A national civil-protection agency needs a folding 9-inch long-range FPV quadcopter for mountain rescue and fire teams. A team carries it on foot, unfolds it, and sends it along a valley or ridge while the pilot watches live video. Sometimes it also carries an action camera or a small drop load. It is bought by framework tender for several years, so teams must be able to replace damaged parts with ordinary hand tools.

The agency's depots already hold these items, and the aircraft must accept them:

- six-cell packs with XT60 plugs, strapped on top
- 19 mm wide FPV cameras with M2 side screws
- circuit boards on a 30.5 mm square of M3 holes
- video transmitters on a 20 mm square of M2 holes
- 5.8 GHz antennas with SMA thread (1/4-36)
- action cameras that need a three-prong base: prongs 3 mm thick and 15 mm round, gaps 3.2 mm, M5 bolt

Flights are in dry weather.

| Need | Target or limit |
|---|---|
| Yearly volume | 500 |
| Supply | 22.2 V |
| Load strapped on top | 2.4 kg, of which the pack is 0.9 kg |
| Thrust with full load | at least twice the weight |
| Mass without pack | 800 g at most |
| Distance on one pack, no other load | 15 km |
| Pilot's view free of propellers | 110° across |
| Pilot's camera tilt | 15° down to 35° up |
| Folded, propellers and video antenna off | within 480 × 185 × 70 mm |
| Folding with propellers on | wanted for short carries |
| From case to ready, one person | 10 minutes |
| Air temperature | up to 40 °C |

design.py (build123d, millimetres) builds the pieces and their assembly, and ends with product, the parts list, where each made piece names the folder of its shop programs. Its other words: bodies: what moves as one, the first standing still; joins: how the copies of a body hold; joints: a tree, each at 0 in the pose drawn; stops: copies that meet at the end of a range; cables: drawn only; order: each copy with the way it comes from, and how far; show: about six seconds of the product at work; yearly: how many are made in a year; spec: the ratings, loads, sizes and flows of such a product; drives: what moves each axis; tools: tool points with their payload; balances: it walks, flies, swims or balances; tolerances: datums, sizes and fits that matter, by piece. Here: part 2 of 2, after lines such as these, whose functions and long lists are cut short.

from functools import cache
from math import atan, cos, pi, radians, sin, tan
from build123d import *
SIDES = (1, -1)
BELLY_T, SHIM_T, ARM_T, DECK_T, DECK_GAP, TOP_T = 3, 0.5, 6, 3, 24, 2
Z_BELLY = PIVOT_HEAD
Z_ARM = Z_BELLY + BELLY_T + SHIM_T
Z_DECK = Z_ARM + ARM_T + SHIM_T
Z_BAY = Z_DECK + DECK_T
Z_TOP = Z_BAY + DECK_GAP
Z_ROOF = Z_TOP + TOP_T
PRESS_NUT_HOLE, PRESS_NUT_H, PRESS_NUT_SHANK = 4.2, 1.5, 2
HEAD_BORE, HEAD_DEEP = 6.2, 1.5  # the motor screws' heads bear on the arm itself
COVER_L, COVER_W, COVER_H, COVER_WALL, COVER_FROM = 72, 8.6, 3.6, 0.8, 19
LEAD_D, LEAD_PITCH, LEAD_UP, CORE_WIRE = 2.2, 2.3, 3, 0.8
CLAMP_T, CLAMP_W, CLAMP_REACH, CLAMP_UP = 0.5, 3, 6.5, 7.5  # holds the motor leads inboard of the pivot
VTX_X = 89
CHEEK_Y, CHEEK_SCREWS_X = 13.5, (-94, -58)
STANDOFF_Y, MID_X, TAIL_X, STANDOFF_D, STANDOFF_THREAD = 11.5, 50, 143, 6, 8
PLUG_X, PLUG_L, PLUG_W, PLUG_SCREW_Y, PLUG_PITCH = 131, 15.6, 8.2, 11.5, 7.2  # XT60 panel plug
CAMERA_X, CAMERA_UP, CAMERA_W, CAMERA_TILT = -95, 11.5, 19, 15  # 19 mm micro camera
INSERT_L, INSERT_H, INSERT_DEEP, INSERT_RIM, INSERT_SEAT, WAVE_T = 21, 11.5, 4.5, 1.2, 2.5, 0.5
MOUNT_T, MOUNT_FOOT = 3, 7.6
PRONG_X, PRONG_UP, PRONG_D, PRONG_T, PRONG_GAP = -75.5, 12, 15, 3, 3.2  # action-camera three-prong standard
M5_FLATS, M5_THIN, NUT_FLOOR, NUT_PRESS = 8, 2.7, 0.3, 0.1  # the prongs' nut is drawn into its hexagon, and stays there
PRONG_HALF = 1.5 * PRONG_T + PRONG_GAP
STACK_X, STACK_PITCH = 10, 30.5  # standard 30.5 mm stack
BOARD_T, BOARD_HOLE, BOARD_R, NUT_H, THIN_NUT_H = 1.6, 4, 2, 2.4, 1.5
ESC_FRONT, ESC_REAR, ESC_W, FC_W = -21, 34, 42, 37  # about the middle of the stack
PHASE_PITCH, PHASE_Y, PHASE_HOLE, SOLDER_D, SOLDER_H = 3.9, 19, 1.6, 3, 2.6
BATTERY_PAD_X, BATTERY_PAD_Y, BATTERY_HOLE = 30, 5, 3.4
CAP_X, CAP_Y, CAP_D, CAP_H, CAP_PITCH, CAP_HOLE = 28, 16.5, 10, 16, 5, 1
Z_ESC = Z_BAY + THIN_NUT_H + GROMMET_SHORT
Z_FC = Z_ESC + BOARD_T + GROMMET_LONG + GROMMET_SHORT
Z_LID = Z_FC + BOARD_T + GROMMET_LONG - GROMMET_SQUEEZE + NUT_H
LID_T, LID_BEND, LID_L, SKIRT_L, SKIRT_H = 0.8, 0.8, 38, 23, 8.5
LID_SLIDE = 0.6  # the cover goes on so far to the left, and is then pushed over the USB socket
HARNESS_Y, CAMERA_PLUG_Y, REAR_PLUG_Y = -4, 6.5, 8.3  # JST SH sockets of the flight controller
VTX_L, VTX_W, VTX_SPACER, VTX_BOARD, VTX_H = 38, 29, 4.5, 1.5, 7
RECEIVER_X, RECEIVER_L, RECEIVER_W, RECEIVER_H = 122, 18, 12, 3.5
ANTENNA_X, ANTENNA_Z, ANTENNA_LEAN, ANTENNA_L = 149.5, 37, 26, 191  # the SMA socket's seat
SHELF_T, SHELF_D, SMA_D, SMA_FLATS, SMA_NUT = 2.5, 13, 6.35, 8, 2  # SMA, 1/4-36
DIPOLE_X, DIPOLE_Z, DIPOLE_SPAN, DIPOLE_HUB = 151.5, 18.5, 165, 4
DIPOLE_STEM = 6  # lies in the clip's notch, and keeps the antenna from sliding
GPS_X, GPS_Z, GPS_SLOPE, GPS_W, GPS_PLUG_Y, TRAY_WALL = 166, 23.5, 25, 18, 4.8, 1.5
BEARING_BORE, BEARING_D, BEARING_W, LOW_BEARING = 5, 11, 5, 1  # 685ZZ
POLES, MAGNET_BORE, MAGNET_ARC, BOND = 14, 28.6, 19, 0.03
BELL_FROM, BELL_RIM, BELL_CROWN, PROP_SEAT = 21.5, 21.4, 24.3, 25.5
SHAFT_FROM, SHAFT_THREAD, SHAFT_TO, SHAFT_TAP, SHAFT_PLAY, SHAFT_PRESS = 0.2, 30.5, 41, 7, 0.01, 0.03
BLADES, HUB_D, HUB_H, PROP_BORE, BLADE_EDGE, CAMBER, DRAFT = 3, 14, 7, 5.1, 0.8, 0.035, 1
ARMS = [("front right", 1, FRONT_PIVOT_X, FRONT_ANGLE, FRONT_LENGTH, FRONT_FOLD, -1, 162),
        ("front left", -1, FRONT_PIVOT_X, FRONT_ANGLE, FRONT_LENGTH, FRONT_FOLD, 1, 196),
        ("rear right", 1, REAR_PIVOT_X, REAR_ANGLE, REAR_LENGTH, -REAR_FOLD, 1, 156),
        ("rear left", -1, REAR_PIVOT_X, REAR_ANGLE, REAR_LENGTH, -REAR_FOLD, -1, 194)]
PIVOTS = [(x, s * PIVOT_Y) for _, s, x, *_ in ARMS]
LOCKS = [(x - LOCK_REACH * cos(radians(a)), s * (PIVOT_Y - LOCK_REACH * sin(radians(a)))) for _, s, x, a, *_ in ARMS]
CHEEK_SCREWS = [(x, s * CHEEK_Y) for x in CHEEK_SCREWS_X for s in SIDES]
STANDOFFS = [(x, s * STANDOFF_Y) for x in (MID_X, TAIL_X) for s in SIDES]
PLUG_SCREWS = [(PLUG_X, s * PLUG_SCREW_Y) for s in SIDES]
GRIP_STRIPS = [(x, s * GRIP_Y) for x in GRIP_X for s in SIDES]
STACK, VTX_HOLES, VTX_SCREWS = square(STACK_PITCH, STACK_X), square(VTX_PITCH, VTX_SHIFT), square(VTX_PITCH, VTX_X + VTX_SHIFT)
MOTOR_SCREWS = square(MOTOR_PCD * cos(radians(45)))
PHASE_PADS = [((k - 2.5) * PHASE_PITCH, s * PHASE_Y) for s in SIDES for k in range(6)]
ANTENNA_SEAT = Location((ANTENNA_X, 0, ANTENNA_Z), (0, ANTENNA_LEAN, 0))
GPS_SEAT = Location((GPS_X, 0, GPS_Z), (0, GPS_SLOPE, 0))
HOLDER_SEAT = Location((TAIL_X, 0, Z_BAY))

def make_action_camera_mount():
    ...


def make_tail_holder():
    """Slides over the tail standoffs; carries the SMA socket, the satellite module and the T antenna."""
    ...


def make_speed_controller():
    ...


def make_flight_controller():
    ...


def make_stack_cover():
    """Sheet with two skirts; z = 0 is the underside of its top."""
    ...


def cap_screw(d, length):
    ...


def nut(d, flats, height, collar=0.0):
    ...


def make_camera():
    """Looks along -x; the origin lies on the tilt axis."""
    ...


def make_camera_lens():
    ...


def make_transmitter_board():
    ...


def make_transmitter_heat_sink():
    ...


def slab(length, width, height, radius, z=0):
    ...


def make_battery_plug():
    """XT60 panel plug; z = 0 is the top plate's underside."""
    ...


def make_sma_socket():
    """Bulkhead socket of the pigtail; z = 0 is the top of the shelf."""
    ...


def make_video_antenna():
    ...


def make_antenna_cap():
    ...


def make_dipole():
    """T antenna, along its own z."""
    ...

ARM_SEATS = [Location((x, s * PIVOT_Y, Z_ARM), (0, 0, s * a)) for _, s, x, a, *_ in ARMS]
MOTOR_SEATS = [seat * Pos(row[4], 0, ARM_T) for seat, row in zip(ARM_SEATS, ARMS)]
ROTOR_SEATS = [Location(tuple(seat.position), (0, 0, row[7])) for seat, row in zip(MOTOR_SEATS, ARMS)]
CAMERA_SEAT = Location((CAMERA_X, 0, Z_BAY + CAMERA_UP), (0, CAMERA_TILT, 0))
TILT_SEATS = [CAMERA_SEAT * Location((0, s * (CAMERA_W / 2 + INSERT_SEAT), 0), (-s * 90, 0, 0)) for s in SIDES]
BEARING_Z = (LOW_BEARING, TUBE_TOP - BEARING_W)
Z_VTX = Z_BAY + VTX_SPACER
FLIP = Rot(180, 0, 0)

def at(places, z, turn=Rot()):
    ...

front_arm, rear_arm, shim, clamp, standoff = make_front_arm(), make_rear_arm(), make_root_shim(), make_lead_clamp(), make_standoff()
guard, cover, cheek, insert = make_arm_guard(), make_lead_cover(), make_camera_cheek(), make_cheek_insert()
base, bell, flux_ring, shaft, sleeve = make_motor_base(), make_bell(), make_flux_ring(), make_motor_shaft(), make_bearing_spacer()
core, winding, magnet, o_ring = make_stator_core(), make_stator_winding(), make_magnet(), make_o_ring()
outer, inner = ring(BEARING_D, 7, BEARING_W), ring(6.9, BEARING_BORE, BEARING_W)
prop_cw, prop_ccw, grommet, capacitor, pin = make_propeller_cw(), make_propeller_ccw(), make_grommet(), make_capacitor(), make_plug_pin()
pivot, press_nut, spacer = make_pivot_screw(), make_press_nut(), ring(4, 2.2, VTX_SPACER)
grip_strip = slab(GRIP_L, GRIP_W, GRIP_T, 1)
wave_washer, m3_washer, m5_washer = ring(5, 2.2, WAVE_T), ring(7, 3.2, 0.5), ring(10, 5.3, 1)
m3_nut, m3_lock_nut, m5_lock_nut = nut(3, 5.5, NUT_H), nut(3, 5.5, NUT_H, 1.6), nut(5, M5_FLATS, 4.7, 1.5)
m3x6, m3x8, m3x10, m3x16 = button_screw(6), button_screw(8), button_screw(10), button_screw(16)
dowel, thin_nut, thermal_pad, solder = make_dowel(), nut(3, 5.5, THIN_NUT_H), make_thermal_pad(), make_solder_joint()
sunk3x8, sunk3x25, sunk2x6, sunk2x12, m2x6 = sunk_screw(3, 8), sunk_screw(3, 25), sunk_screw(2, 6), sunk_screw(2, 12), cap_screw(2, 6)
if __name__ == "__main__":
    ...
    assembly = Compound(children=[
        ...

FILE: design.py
        *[place * m3x16 for place in at(LOCKS, Z_BELLY, FLIP)],  # Lock screw
        *[place * pivot for place in at(PIVOTS, Z_BELLY, FLIP)],  # Pivot screw
        *[seat * Pos(0, 0, Z_BAY - Z_ARM) * clamp for seat in ARM_SEATS],  # Lead clamp
        *[place * m3_lock_nut for place in at(PIVOTS, Z_BAY + CLAMP_T)],  # Pivot nut
        *[place * standoff for place in at(STANDOFFS, Z_BAY)],  # Standoff
        *[place * sunk3x8 for place in at(CHEEK_SCREWS + STANDOFFS, Z_DECK, FLIP) + at(STANDOFFS, Z_ROOF)],  # Frame screw
        *[seat * front_arm for seat in ARM_SEATS[:2]],  # Front arm
        *[seat * rear_arm for seat in ARM_SEATS[2:]],  # Rear arm
        *[seat * Pos(0, 0, z) * shim for seat in ARM_SEATS for z in (-SHIM_T, ARM_T)],  # Root shim
        *[seat * Pos(COVER_FROM, 0, ARM_T) * cover for seat in ARM_SEATS],  # Lead cover
        *[seat * Pos(0, 0, -ARM_T) * guard for seat in MOTOR_SEATS],  # Arm guard
        *[seat * place * m3x8 for seat in MOTOR_SEATS for place in at(MOTOR_SCREWS, HEAD_DEEP - ARM_T, FLIP)],  # Motor screw, thread lock
        *[seat * base for seat in MOTOR_SEATS],  # Motor base
        *[seat * core for seat in MOTOR_SEATS],  # Stator core
        *[seat * winding for seat in MOTOR_SEATS],  # Stator winding
        *[seat * Pos(0, 0, z) * outer for seat in MOTOR_SEATS for z in BEARING_Z],  # Bearing outer ring
        *[seat * Pos(0, 0, z) * inner for seat in ROTOR_SEATS for z in BEARING_Z],  # Bearing inner ring
        *[seat * Pos(0, 0, LOW_BEARING + BEARING_W) * sleeve for seat in ROTOR_SEATS],  # Bearing spacer
        *[seat * shaft for seat in ROTOR_SEATS],  # Motor shaft
        *[seat * bell for seat in ROTOR_SEATS],  # Bell
        *[seat * flux_ring for seat in ROTOR_SEATS],  # Flux ring
        *[seat * Rot(0, 0, (k + 0.5) * 360 / POLES - MAGNET_ARC / 2) * magnet for seat in ROTOR_SEATS for k in range(POLES)],  # Magnet
        *[seat * Pos(0, 0, (SHAFT_FROM + LOW_BEARING) / 2) * o_ring for seat in ROTOR_SEATS],  # Shaft O-ring
        *[seat * Pos(0, 0, SHAFT_FROM - 0.5) * m3_washer for seat in ROTOR_SEATS],  # Shaft washer
        *[seat * Pos(0, 0, SHAFT_FROM - 0.5) * FLIP * m3x6 for seat in ROTOR_SEATS],  # Shaft screw, thread lock
        *[seat * Pos(0, 0, PROP_SEAT) * prop_cw for seat, row in zip(ROTOR_SEATS, ARMS) if row[6] < 0],  # Propeller CW
        *[seat * Pos(0, 0, PROP_SEAT) * prop_ccw for seat, row in zip(ROTOR_SEATS, ARMS) if row[6] > 0],  # Propeller CCW
        *[seat * Pos(0, 0, PROP_SEAT + HUB_H) * m5_washer for seat in ROTOR_SEATS],  # Propeller washer
        *[seat * Pos(0, 0, PROP_SEAT + HUB_H + 1) * m5_lock_nut for seat in ROTOR_SEATS],  # Propeller nut
        *[Location((0, s * CHEEK_Y, Z_BAY), (90, 0, 0)) * cheek for s in SIDES],  # Camera cheek
        *[Location((CAMERA_X, s * CAMERA_W / 2, Z_BAY + CAMERA_UP), (-s * 90, 0, 0)) * insert for s in SIDES],  # Cheek insert
        CAMERA_SEAT * make_camera(),  # Camera-1
        CAMERA_SEAT * make_camera_lens(),  # Camera lens-1
        *[seat * wave_washer for seat in TILT_SEATS],  # Camera wave washer
        *[seat * Pos(0, 0, WAVE_T) * m2x6 for seat in TILT_SEATS],  # Camera screw
        Pos(0, 0, Z_ROOF) * make_action_camera_mount(),  # Action camera mount-1
        *[place * m3x10 for place in at(CHEEK_SCREWS, Z_ROOF + MOUNT_T)],  # Mount screw
        Location((PRONG_X, -PRONG_HALF, Z_ROOF + PRONG_UP), (90, 0, 0)) * cap_screw(5, 20),  # Prong bolt-1
        Location((PRONG_X, PRONG_HALF + NUT_FLOOR, Z_ROOF + PRONG_UP), (-90, 0, 0)) * nut(5, M5_FLATS, M5_THIN),  # Prong nut-1
        *[place * sunk3x25 for place in at(STACK, Z_DECK, FLIP)],  # Stack screw
        *[place * thin_nut for place in at(STACK, Z_BAY)],  # Post nut
        *[Location((STACK_X, 0, Z_BAY), (0, 0, angle)) * thermal_pad for angle in (0, 180)],  # Thermal pad
        Pos(STACK_X, 0, Z_ESC) * make_speed_controller(),  # Speed controller-1
        *[Pos(STACK_X + CAP_X, s * CAP_Y, Z_ESC + BOARD_T) * capacitor for s in SIDES],  # Capacitor
        *[Pos(STACK_X + x, y, Z_ESC + BOARD_T) * solder for x, y in PHASE_PADS],  # Solder joint
        Pos(STACK_X, 0, Z_FC) * make_flight_controller(),  # Flight controller-1
        *[place * grommet for place in at(STACK, Z_ESC) + at(STACK, Z_FC)],  # Grommet
        *[place * m3_nut for place in at(STACK, Z_LID - NUT_H)],  # Stack nut
        Pos(STACK_X, 0, Z_LID) * make_stack_cover(),  # Stack cover-1
        *[place * m3_nut for place in at(STACK, Z_LID + LID_T)],  # Cover nut
        *[place * spacer for place in at(VTX_SCREWS, Z_BAY)],  # Transmitter spacer
        Pos(VTX_X, 0, Z_VTX) * make_transmitter_board(),  # Video transmitter-1
        Pos(VTX_X, 0, Z_VTX + VTX_BOARD) * make_transmitter_heat_sink(),  # Transmitter heat sink-1
        *[place * sunk2x12 for place in at(VTX_SCREWS, Z_DECK, FLIP)],  # Transmitter screw
        Pos(RECEIVER_X, 0, Z_BAY) * slab(RECEIVER_L, RECEIVER_W, RECEIVER_H, 1),  # Receiver-1
        Pos(PLUG_X, 0, Z_TOP) * make_battery_plug(),  # Battery plug-1
        *[Pos(PLUG_X, s * PLUG_PITCH / 2, Z_TOP) * pin for s in SIDES],  # Plug pin
        *[place * sunk2x6 for place in at(PLUG_SCREWS, Z_ROOF)],  # Plug screw
        *[place * grip_strip for place in at(GRIP_STRIPS, Z_ROOF)],  # Grip strip
        HOLDER_SEAT * make_tail_holder(),  # Tail holder-1
        ANTENNA_SEAT * make_sma_socket(),  # SMA socket-1
        ANTENNA_SEAT * nut(SMA_D, SMA_FLATS, SMA_NUT),  # SMA nut-1
        ANTENNA_SEAT * make_video_antenna(),  # Video antenna-1
        ANTENNA_SEAT * make_antenna_cap(),  # Antenna cap-1
        Location((DIPOLE_X, 0, DIPOLE_Z), (90, 0, 0)) * make_dipole(),  # Receiver antenna-1
        GPS_SEAT * slab(GPS_W, GPS_W, 3, 0.5),  # GPS module-1
        GPS_SEAT * slab(GPS_W - 1, GPS_W - 1, 3.5, 1.5, 3),  # GPS patch-1
    ])


# ================================================================ Product
def made(folder, material, finish, **more):
    return {"folder": folder, "material": material, "finish": finish, **more}


def bought(name, finish, material=None, grams=None, **more):
    return {"bought": name, "finish": finish, **({"material": material} if material else {}), **({"grams": grams} if grams else {}), **more}


def thread(d, pitch, start, end, male=False):
    return {"male": male, "d": d, "pitch": pitch, "from": list(start), "to": list(end)}


ARM_METAL, PLATE_METAL = "aluminium 7075-T6", "aluminium 6061-T6"
LAMINATE = "phenolic laminate"  # for the lightly loaded top plate and stop blocks
PRINTED = "PA12"
BLACK, DARK_STEEL, ANODISED = "#161618 plastic", "blackened steel", "black anodised"
STATOR = "wound stator 2812, 12 slots, 900 KV brushless motor, 22.2 V, sensorless"
CAMERA = "FPV camera 19 mm, 1200 TVL, 5 V 0.6 W"
VTX = "video transmitter 5.8 GHz 1.6 W with heat sink, 9 V 6 W"
PLUG = "XT60 panel plug 60 A"
ANTENNA = "video antenna 5.8 GHz RHCP, SMA, 185 mm"
GPS = "GPS module 18 x 18 with patch antenna, 5 V 0.2 W"

PIECES = {
    "Deck": made("deck", PLATE_METAL, ANODISED),
    "Belly plate": made("belly_plate", PLATE_METAL, ANODISED),
    "Top plate": made("top_plate", LAMINATE, "#606064 plastic"),
    "Front arm": made("front_arm", ARM_METAL, ANODISED),
    "Rear arm": made("rear_arm", ARM_METAL, ANODISED),
    "Root shim": made("root_shim", "PET", BLACK),
    "Front stop block": made("front_stop_block", LAMINATE, "#1b1b1e plastic"),
    "Rear stop block": made("rear_stop_block", LAMINATE, "#1b1b1e plastic"),
    "Standoff": made("standoff", "aluminium 6061-T6", ANODISED,
                     threads=[thread(3, 0.5, (0, 0, 0), (0, 0, STANDOFF_THREAD)), thread(3, 0.5, (0, 0, DECK_GAP), (0, 0, DECK_GAP - STANDOFF_THREAD))]),
    "Arm guard": made("arm_guard", "TPU", BLACK),
    "Lead cover": made("lead_cover", "PVC", "#8e8e92 plastic"),
    "Camera cheek": made("camera_cheek", "aluminium 6061-T6", ANODISED),
    "Cheek insert": made("cheek_insert", "silicone", "black rubber"),
    "Action camera mount": made("action_camera_mount", PRINTED, BLACK),
    "Tail holder": made("tail_holder", PRINTED, BLACK),
    "Motor base": made("motor_base", "aluminium 7075-T6", ANODISED),
    "Bell": made("bell", "aluminium 7075-T6", ANODISED),
    "Flux ring": made("flux_ring", "mild steel S235", DARK_STEEL),
    "Motor shaft": made("motor_shaft", "stainless steel 420", "stainless steel"),
    "Bearing spacer": made("bearing_spacer", "aluminium 7075-T6", "aluminium"),
    "Propeller CW": made("propeller_cw", "PA6-GF30", "#1d1d20 plastic"),
    "Propeller CCW": made("propeller_ccw", "PA6-GF30", "#1d1d20 plastic"),
    "Stack cover": made("stack_cover", "aluminium 5052-H32", "#e2552b anodised"),
    "Speed controller": made("speed_controller", "FR4", BLACK),
    "Thermal pad": made("thermal_pad", "silicone", "black rubber"),
    "Flight controller": made("flight_controller", "FR4", BLACK),
    "Stator core": bought(STATOR, "steel", "electrical steel M270-35A", 22),
    "Stator winding": bought(STATOR, "copper", "copper", 18),
    "Magnet": bought("arc magnet N52H 12 x 5 x 1.3", "nickel", grams=0.57),
    "Bearing outer ring": {"bought": "BEARING 685"},
    "Bearing inner ring": {"bought": "BEARING 685"},
    "Shaft O-ring": {"bought": "ORING 5x1"},
    "Shaft washer": {"bought": "ISO7089 M3"},
    "Shaft screw, thread lock": {"bought": "ISO7380 M3x6"},
    "Motor screw, thread lock": bought("ISO7380 M3x8", DARK_STEEL),
    "Propeller washer": bought("ISO7089 M5", DARK_STEEL),
    "Propeller nut": bought("ISO7040 M5", DARK_STEEL),
    "Press nut": bought("knurled press nut M3", DARK_STEEL, "free-cutting steel 11SMnPb30",
                        threads=[thread(3, 0.5, (0, 0, -PRESS_NUT_SHANK), (0, 0, PRESS_NUT_H))]),
    "Dowel": {"bought": "ISO2338 3x12"},
    "Block screw": bought("ISO7380 M3x16", DARK_STEEL),  # block, frame, stack and mount screws go in with thread lock
    "Lock screw": bought("ISO7380 M3x16", DARK_STEEL),  # with a nylon patch, as it comes out for each fold
    "Pivot screw": bought("low-head shoulder screw 4 x 12, M3", DARK_STEEL, "alloy steel 42CrMo4", threads=[thread(3, 0.5, (0, 0, -12), (0, 0, -18), True)]),
    "Lead clamp": bought("coated steel wire clamp, bendable, M3 eye", BLACK, "steel DC01"),
    "Pivot nut": bought("ISO10511 M3", DARK_STEEL),
    "Frame screw": bought("ISO10642 M3x8", "zinc steel"),
    "Mount screw": {"bought": "ISO7380 M3x10"},
    "Prong bolt": bought("ISO4762 M5x20", DARK_STEEL),
    "Prong nut": bought("ISO4035 M5", DARK_STEEL),
    "Camera": bought(CAMERA, BLACK, "ABS", 8, threads=[thread(2, 0.4, (0, s * CAMERA_W / 2, 0), (0, s * (CAMERA_W / 2 - 4), 0)) for s in SIDES]),
    "Camera lens": bought(CAMERA, "#10151f plastic", "glass"),
    "Camera wave washer": bought("DIN137 M2", DARK_STEEL),
    "Camera screw": bought("ISO4762 M2x6", DARK_STEEL),
    "Stack screw": {"bought": "ISO10642 M3x25"},
    "Post nut": bought("ISO4035 M3", DARK_STEEL),
    "Solder joint": bought("solder SAC305", "tin", grams=0.1),
    "Grommet": bought("stack grommet M3 for a 4 mm hole", "#ec6a2c plastic", "silicone"),
    "Stack nut": bought("nylon nut M3", "#ec6a2c plastic", "PA6", threads=[thread(3, 0.5, (0, 0, 0), (0, 0, NUT_H))]),
    "Cover nut": bought("ISO4032 M3", DARK_STEEL),
    "Capacitor": bought("low-ESR capacitor 470 uF 35 V, 10 x 16", "white plastic", grams=2.2),
    "Video transmitter": bought(VTX, BLACK, "FR4", 6),
    "Transmitter heat sink": bought(VTX, "#d6303a paint", "aluminium 6061-T6", 15, threads=[thread(2, 0.4, (x, y, 0), (x, y, 4.2)) for x, y in VTX_HOLES]),
    "Transmitter spacer": bought("nylon spacer M2 x 4.5", BLACK, "PA6"),
    "Transmitter screw": {"bought": "ISO10642 M2x12"},
    "Receiver": bought("radio receiver 915 MHz in a sleeve, 5 V 0.5 W", BLACK, grams=2),
    "Battery plug": bought(PLUG, BLACK, "PA6", 3, threads=[thread(2, 0.4, (0, s * PLUG_SCREW_Y, 0), (0, s * PLUG_SCREW_Y, -4)) for s in SIDES]),
    "Plug pin": bought(PLUG, "gold", "brass C360", 1.2),
    "Plug screw": {"bought": "ISO10642 M2x6"},
    "Grip strip": bought("self-adhesive silicone strip 40 x 5 x 1.5", "black rubber", "silicone"),
    "SMA socket": bought("SMA bulkhead socket with pigtail", "gold", "brass C360", 3.5, threads=[thread(SMA_D, 0.706, (0, 0, -SHELF_T), (0, 0, 7), True)]),
    "SMA nut": bought("SMA nut 1/4-36", "gold", "brass C360", threads=[thread(SMA_D, 0.706, (0, 0, 0), (0, 0, SMA_NUT))]),
    "Video antenna": bought(ANTENNA, BLACK, grams=13, threads=[thread(SMA_D, 0.706, (0, 0, 2.3), (0, 0, 7))]),
    "Antenna cap": bought(ANTENNA, "#dc2a1e plastic", "PC", 3),
    "Receiver antenna": bought("T dipole antenna 915 MHz", BLACK, grams=3.5),
    "GPS module": bought(GPS, BLACK, "FR4", 2),
    "GPS patch": bought(GPS, "#e9e6e2 plastic", grams=5),
}


def copies(piece, count, group=0):
    """The names of so many copies; group picks the first, second, ... such run."""
    return [f"{piece}-{group * count + k + 1}" for k in range(count)]


def put(names, way, travel=30):
    return {"put": [names] if isinstance(names, str) else names, "from": list(way), "travel": travel}


def cable(d, finish, points):
    return {"d": d, "finish": finish, "through": [[body, list(point), list(way)] for body, point, way in points]}


def ribbon(colours, points):
    """Thin cores side by side, at the pitch of a JST SH plug at both ends."""
    shift = lambda k, i: Vector(0, (k - (len(colours) - 1) / 2) * (CORE_WIRE if 0 < i < len(points) - 1 else 1), 0)
    return [cable(CORE_WIRE, f"{colour} plastic", [(body, Vector(point) + shift(k, i), way) for i, (body, point, way) in enumerate(points)])
            for k, colour in enumerate(colours)]


UP, DOWN, LEFT, RIGHT, AFT, FORE = (0, 0, 1), (0, 0, -1), (0, -1, 0), (0, 1, 0), (1, 0, 0), (-1, 0, 0)
MAST = (sin(radians(ANTENNA_LEAN)), 0, cos(radians(ANTENNA_LEAN)))
ARM_COPIES, BLOCK_COPIES = copies("Front arm", 2) + copies("Rear arm", 2), ["Front stop block-1", "Rear stop block-1"]
PROP_COPIES = ["Propeller CW-1", "Propeller CCW-1", "Propeller CCW-2", "Propeller CW-2"]
PARKED = (75, 75, 50, 30)  # each propeller is turned so far before its arm folds
TILT_RANGE = [-35.5, 27.3]  # from the lens on the deck to the lens on the top plate
LOCK_OUT = 33 * 360  # the lock screw is clear of the belly plate
PLUS, MINUS, SIGNAL = "#b0301e", "#161618", "#e8862a"


def motor_lead(i, k):
    """Phase k (0 to 2, from the body's end inward) of motor i: under the cover, in a loop over the pivot, through the clamp, to its pad."""
    name, s, pivot_x, angle, length, *_ = ARMS[i]
    front = pivot_x < STACK_X
    across = (1 - k) * LEAD_PITCH * s * (-1 if front else 1)
    inward = (-cos(radians(angle)), -s * sin(radians(angle)), 0)
    on_arm = lambda x, z: (ARM_SEATS[i] * Pos(x, across, ARM_T + z)).position
    way, lane = (AFT if front else FORE), s * (10.85 - k * LEAD_PITCH)
    pad_x, z = STACK_X + way[0] * (k - 2.5) * PHASE_PITCH, Z_ESC + BOARD_T + LEAD_UP
    points = [(f"arm {name}", on_arm(length - 10.5, 3.4), (inward[0], inward[1], -0.4)), (f"arm {name}", on_arm(length - 22, 1.2), inward),
              (f"arm {name}", on_arm(COVER_FROM + COVER_L + 2, 1.3), inward), (f"arm {name}", on_arm(COVER_FROM - 0.5, 1.3), inward),
              *[("frame", on_arm(x, Z_BAY + CLAMP_UP - Z_ARM - ARM_T), inward) for x in (0, -CLAMP_REACH)]]
    if not front:  # inside the standoff; two pass outside the battery's lead, and the third inside it
        points += [("frame", (56 + 1.7 * k, s * (11.2 - 1.6 * k), z), (-0.62, -0.78 * s, 0)), ("frame", (MID_X, s * (7.2 - k * LEAD_PITCH), z), way),
                   ("frame", (STACK_X + BATTERY_PAD_X + 1, s * (10.4, 8.15, 1.2)[k], z), way)]
    points += [("frame", (STACK_X - way[0] * x, lane, z), way) for x in (16.7, 13.7)]
    points += [("frame", (pad_x, s * PHASE_Y, Z_ESC + BOARD_T + SOLDER_H / 2), (0, s, -0.3))]
    return cable(LEAD_D, "black rubber", points)


BODIES, JOINTS, STOPS, DRIVES, MOTOR_STEPS = {"frame": []}, [], [], [], []
JOINS = [[name, "Deck-1", "press"] for name in copies("Press nut", 8)] + [[name, block, "press"] for name, block in zip(copies("Dowel", 2), BLOCK_COPIES)]
JOINS += [[name, "Speed controller-1", "solder"] for name in copies("Capacitor", 2) + copies("Solder joint", 12)]
JOINS += [["Prong nut-1", "Action camera mount-1", "press"]] + [["Tail holder-1", name, "press"] for name in copies("Standoff", 2, 1)]
JOINS += [["Receiver-1", "Deck-1", "glue"], ["GPS module-1", "Tail holder-1", "glue"]]  # double-sided tape, which peels off
JOINS += [[name, "Deck-1", "glue"] for name in copies("Thermal pad", 2)]  # by its self-adhesive face
JOINS += [["Receiver antenna-1", "Tail holder-1", "snap"]]
JOINS += [[name, "Top plate-1", "glue"] for name in copies("Grip strip", 4)]  # by its self-adhesive face
for i, (name, s, pivot_x, _, _, fold, hand, _) in enumerate(ARMS):
    one = lambda piece: f"{piece}-{i + 1}"
    shims, outers, inners, magnets = copies("Root shim", 2, i), copies("Bearing outer ring", 2, i), copies("Bearing inner ring", 2, i), copies("Magnet", POLES, i)
    BODIES[f"arm {name}"] = [ARM_COPIES[i], *shims, *outers, *copies("Motor screw, thread lock", 4, i),
                             *map(one, ("Lead cover", "Arm guard", "Motor base", "Stator core", "Stator winding"))]
    BODIES[f"rotor {name}"] = [PROP_COPIES[i], *inners, *magnets, *map(one, ("Motor shaft", "Bell", "Flux ring", "Bearing spacer", "Shaft O-ring",
                                                                              "Shaft washer", "Shaft screw, thread lock", "Propeller washer", "Propeller nut"))]
    BODIES[f"lock {name}"] = [one("Lock screw")]
    JOINS += [[piece, ARM_COPIES[i], "glue"] for piece in (*shims, one("Lead cover"))]  # self-adhesive film and tape
    JOINS += [[piece, one("Motor base"), "press"] for piece in outers]  # with retaining compound, as the seat grows when hot
    JOINS += [[one("Stator core"), one("Motor base"), "glue"], [one("Motor shaft"), one("Bell"), "press"], [one("Flux ring"), one("Bell"), "glue"]]
    JOINS += [[one("Arm guard"), ARM_COPIES[i], "press"]]
    JOINS += [[piece, one("Flux ring"), "glue"] for piece in magnets]
    JOINTS += [{"name": f"lock {name}", "type": "screw", "on": "frame", "moves": f"lock {name}", "at": [*LOCKS[i], Z_BELLY], "axis": DOWN,
                "pitch": 0.5, "range": [0, LOCK_OUT], "comes_out": True, "lifted": True},
               {"name": f"fold {name}", "type": "hinge", "on": "frame", "moves": f"arm {name}", "at": [*PIVOTS[i], Z_ARM],
                "axis": UP if s * fold > 0 else DOWN, "range": [0, abs(fold)], "holds_by": [shims[1], "Deck-1"], "lifted": True,
                "after": {f"lock {name}": LOCK_OUT, f"rotor {name}": PARKED[i]}},
               {"name": f"rotor {name}", "type": "hinge", "on": f"arm {name}", "moves": f"rotor {name}", "at": MOTOR_SEATS[i].position, "axis": [0, 0, hand]}]
    STOPS += [{"joint": f"fold {name}", "at": end, "between": [ARM_COPIES[i], BLOCK_COPIES[i // 2]]} for end in (0, abs(fold))]
    DRIVES += [{"joint": f"rotor {name}", "by": [one("Stator core"), magnets[0]], "rated": 0.3, "peak": 0.55, "speed": 84000, "brake": False}]
    MOTOR_STEPS += [  # once its glue has set, each rotor is balanced to G6.3 with putty under the crown
        {"group": f"rotor {name}", "steps": [{"put": [one("Bell")]}, put(one("Motor shaft"), DOWN), put(one("Flux ring"), DOWN), put(magnets, DOWN, 20)]},
        {"group": f"motor {name}", "steps": [
            {"put": [one("Motor base")]}, put([outers[0], inners[0]], DOWN, 10), put(one("Bearing spacer"), UP, 15),
            put([outers[1], inners[1]], UP, 10), put([one("Stator core"), one("Stator winding")], UP, 20), put(f"@rotor {name}", UP),
            put(one("Shaft O-ring"), DOWN, 10), put(one("Shaft washer"), DOWN, 10), put(one("Shaft screw, thread lock"), DOWN, 12)]},
        {"group": f"arm {name}", "steps": [
            {"put": [ARM_COPIES[i]]}, put(shims[0], DOWN, 5), put(shims[1], UP, 5), put(one("Arm guard"), DOWN, 10), put(f"@motor {name}", UP, 10),
            put(copies("Motor screw, thread lock", 4, i), DOWN, 15), put(one("Lead cover"), UP, 10)]}]
BODIES["camera"] = ["Camera-1", "Camera lens-1", *copies("Camera wave washer", 2), *copies("Camera screw", 2)]
JOINTS += [{"name": "camera tilt", "type": "hinge", "on": "frame", "moves": "camera", "at": CAMERA_SEAT.position, "axis": RIGHT,
            "range": TILT_RANGE, "holds_by": ["Cheek insert-1", "Camera-1"]}]
STOPS += [{"joint": "camera tilt", "at": end, "between": ["Camera-1", plate]} for end, plate in zip(TILT_RANGE, ("Deck-1", "Top plate-1"))]

ORDER = [
    {"put": ["Deck-1"]}, put(copies("Press nut", 8), UP, 5), put(copies("Stack screw", 4), DOWN), put(copies("Post nut", 4), UP, 25),
    put(copies("Standoff", 4), UP), put(copies("Frame screw", 4, 1), DOWN, 10),
    *[{"group": f"stop {k}", "steps": [{"put": [block]}, put(f"Dowel-{k}", UP, 12)]} for k, block in enumerate(BLOCK_COPIES, 1)],
    put("@stop 1", DOWN, 10), put("@stop 2", DOWN, 10), put("Belly plate-1", DOWN, 10),
    put(copies("Block screw", 4), DOWN, 20),  # left a turn slack until the arms are in
    *MOTOR_STEPS,
    *[step for i, seat in enumerate(ARM_SEATS) for step in (put(f"@arm {ARMS[i][0]}", seat.x_axis.direction, 40), put(f"Pivot screw-{i + 1}", DOWN, 20),
                                                            put(f"Lead clamp-{i + 1}", UP, 10), put(f"Pivot nut-{i + 1}", UP, 10))],
    put(copies("Lock screw", 4), DOWN, 20), put(copies("Thermal pad", 2), UP, 10),
    {"group": "speed controller", "steps": [{"put": ["Speed controller-1"]}, put(copies("Capacitor", 2), UP, 5), put(copies("Grommet", 4), UP, 6)]},
    put("@speed controller", UP), put(copies("Solder joint", 12), UP, 5),
    {"group": "flight controller", "steps": [{"put": ["Flight controller-1"]}, put(copies("Grommet", 4, 1), UP, 6)]},
    put("@flight controller", UP, 20), put(copies("Stack nut", 4), UP, 10),
    {"put": ["Stack cover-1"], "path": [[0, -LID_SLIDE, 0], [0, 0, 15]]}, put(copies("Cover nut", 4), UP, 10),
    put(copies("Transmitter spacer", 4), UP, 10), put(["Video transmitter-1", "Transmitter heat sink-1"], UP, 10), put(copies("Transmitter screw", 4), DOWN, 15),
    put("Receiver-1", UP, 10),
    {"group": "right cheek", "steps": [{"put": ["Camera cheek-1"]}, put("Cheek insert-1", LEFT, 10)]},
    {"group": "left cheek", "steps": [{"put": ["Camera cheek-2"]}, put("Cheek insert-2", RIGHT, 10)]},
    {"group": "nose", "steps": [{"put": ["Camera-1", "Camera lens-1"]}, put("@right cheek", RIGHT, 10), put("@left cheek", LEFT, 10),
                                put("Camera wave washer-1", RIGHT, 8), put("Camera wave washer-2", LEFT, 8),
                                put("Camera screw-1", RIGHT, 12), put("Camera screw-2", LEFT, 12)]},
    put("@nose", UP), put(copies("Frame screw", 4), DOWN, 10),
    {"group": "tail", "steps": [{"put": ["Tail holder-1"]}, put("SMA socket-1", [-v for v in MAST], 11), put("SMA nut-1", MAST, 10),
                                put(["GPS module-1", "GPS patch-1"], GPS_SEAT.z_axis.direction, 8), put("Receiver antenna-1", DOWN, 8)]},
    put("@tail", UP),
    {"group": "roof", "steps": [{"put": ["Top plate-1"]}, put(["Battery plug-1", *copies("Plug pin", 2)], DOWN, 10), put(copies("Plug screw", 2), UP, 10),
                                put(copies("Grip strip", 4), UP, 5)]},

    put("@roof", UP, 20), put(copies("Frame screw", 4, 2), UP, 10), put("Action camera mount-1", UP, 10), put(copies("Mount screw", 4), UP, 15),
    put("Prong nut-1", RIGHT, 10), put("Prong bolt-1", LEFT, 25), put(["Video antenna-1", "Antenna cap-1"], MAST, 12),
    put(PROP_COPIES, UP, 20), put(copies("Propeller washer", 4), UP, 12), put(copies("Propeller nut", 4), UP, 12)]

# Rails: battery 22.2 V (6S, 25.2 V full) from the XT60 plug, 60 A lasting and 180 A in bursts, through two 12 AWG leads to the speed controller.
# As on all such aircraft there is no fuse: the flight controller watches the pack's volts and current. The pack is the pilot's, and is charged elsewhere.
# The speed controller's four bridges each drive one motor, 50 A at the peak, through three 18 AWG leads; back-EMF gives the rotor's angle,
# so there is no encoder or brake. At 14,000 rpm a propeller gives 26 N for 0.38 N m and 37 A, and at full throttle takes 45 A, for some seconds.
# The bridges have 40 V transistors of 1.2 milliohm behind two 26 V suppressors; two thermal pads lead their heat into the deck.
# The eight-way harness takes battery volts, ground, the current signal and four throttle signals, which also report speed; its telemetry way is spare.
# 9 V 1 A from the flight controller: video transmitter (five-way cable with control, video and its ground; coaxial pigtail to the SMA socket).
# 5 V 1 A from the flight controller: camera (three-way), receiver and GPS module (four-way, a serial port each). 3.3 V: processor, gyro, barometer.
# Each voltage has plugs of its own pin count, so no lead fits a socket that would harm it; the two four-way sockets have one pin-out.
# There is no stop button: the radio's arming switch, or loss of its signal, stops the motors, and the plug isolates the aircraft.
Z_PLUGS, FC_FRONT, FC_REAR = Z_FC + BOARD_T + 1.3, STACK_X - FC_W / 2, STACK_X + FC_W / 2
FOUR_WAYS = PLUS, MINUS, MINUS, MINUS
CABLES = [motor_lead(i, k) for i in range(4) for k in range(3)] + [
    *[cable(4, finish, [("frame", (STACK_X + BATTERY_PAD_X, s * BATTERY_PAD_Y, Z_ESC + BOARD_T), UP), ("frame", (54, s * 4.2, 34), AFT),
                        ("frame", (100, s * PLUG_PITCH / 2, 34), AFT), ("frame", (PLUG_X - 1.8, s * PLUG_PITCH / 2, Z_TOP - 11.5), AFT)])
      for s, finish in zip(SIDES, ("black rubber", "#5a1512 plastic"))],
    *ribbon([MINUS] * 7 + [PLUS], [("frame", (STACK_X + ESC_FRONT + 1, 0, Z_ESC + BOARD_T + 1.3), FORE), ("frame", (-15.5, HARNESS_Y / 2, 25), UP),
                                   ("frame", (FC_FRONT + 1, HARNESS_Y, Z_PLUGS), AFT)]),
    *ribbon([SIGNAL, MINUS, PLUS], [("camera", (CAMERA_SEAT * Pos(5, 0, 0)).position, CAMERA_SEAT.x_axis.direction), ("frame", (-66, -3, 24), AFT),
                                    ("frame", (-38, -7, 34), AFT), ("frame", (FC_FRONT + 1, CAMERA_PLUG_Y, Z_PLUGS), AFT)]),
    *ribbon([*FOUR_WAYS, MINUS], [("frame", (FC_REAR - 1, 0, Z_PLUGS), AFT), ("frame", (VTX_X - VTX_L / 2, 0, Z_VTX + 3), AFT)]),
    *ribbon(FOUR_WAYS, [("frame", (FC_REAR - 1, -REAR_PLUG_Y, Z_PLUGS), AFT), ("frame", (40, -9, 27), AFT), ("frame", (53, -4.5, 27), (1, 0.35, -0.1)),
                        ("frame", (68, -1.5, 17.5), AFT), ("frame", (RECEIVER_X - RECEIVER_L / 2, -1.5, Z_BAY + 1.8), AFT)]),
    *ribbon(FOUR_WAYS, [("frame", (FC_REAR - 1, REAR_PLUG_Y, Z_PLUGS), AFT), ("frame", (40, 9, 27), AFT), ("frame", (51, 6.5, 27), AFT),
                        ("frame", (70, 8, 29.5), AFT), ("frame", (108, 8, 29.5), AFT), ("frame", (130, 7.5, 26), AFT), ("frame", (TAIL_X, 4.5, 26.5), AFT),
                        ("frame", (GPS_SEAT * Pos(-GPS_W / 2, GPS_PLUG_Y, 1.6)).position, AFT)]),
    cable(1.8, "black rubber", [("frame", (VTX_X + VTX_L / 2, 0, Z_VTX + 3), AFT), ("frame", (135, 0, Z_VTX + 3), AFT),
                                ("frame", (ANTENNA_SEAT * Pos(0, 0, -SHELF_T - 6)).position, MAST)]),
    cable(1.2, "black rubber", [("frame", (RECEIVER_X + RECEIVER_L / 2, 0, Z_BAY + 2.5), AFT), ("frame", (DIPOLE_X - DIPOLE_STEM, 0, DIPOLE_Z), AFT)])]

ROTORS, FOLDS, LOCK_JOINTS = ([f"{kind} {row[0]}" for row in ARMS] for kind in ("rotor", "fold", "lock"))
product = {
    "name": "Folding 9-inch long-range FPV quadcopter",
    "yearly": 500,
    "pieces": PIECES,
    "bodies": BODIES,
    "joins": JOINS,
    "joints": JOINTS,
    "stops": STOPS,
    "drives": DRIVES,
    "balances": True,
    "tools": [{"on": "Top plate-1", "at": [55, 0, Z_ROOF], "payload_kg": 2.4}],  # 0.9 kg of battery and 1.5 kg of load, strapped on
    "tolerances": {"Motor base": {"features": [{"at": [0, 0, z + BEARING_W / 2], "size": "JS6"} for z in BEARING_Z]}},  # gives the bearings an M6 seat
    "cables": CABLES,
    "order": ORDER,
    "show": [{"move": {"camera tilt": 20}, "seconds": 0.6},
             {"move": {rotor: 1800 + angle for rotor, angle in zip(ROTORS, (90, 55, 115, 55))}, "seconds": 2.4},
             {"move": {**dict.fromkeys(LOCK_JOINTS, LOCK_OUT), "camera tilt": -15}, "seconds": 0.6},
             {"move": dict(zip(FOLDS, (58, 58, 34, 34))), "seconds": 1.2},  # further on, a pair's blades cross: they are eased past or taken off
             {"move": dict.fromkeys(FOLDS, 0), "seconds": 1.2},
             {"move": {**dict.fromkeys(LOCK_JOINTS, 0), "camera tilt": 0}, "seconds": 0.6}],
    "spec": {"grams": 800, "volts": 22.2},
}
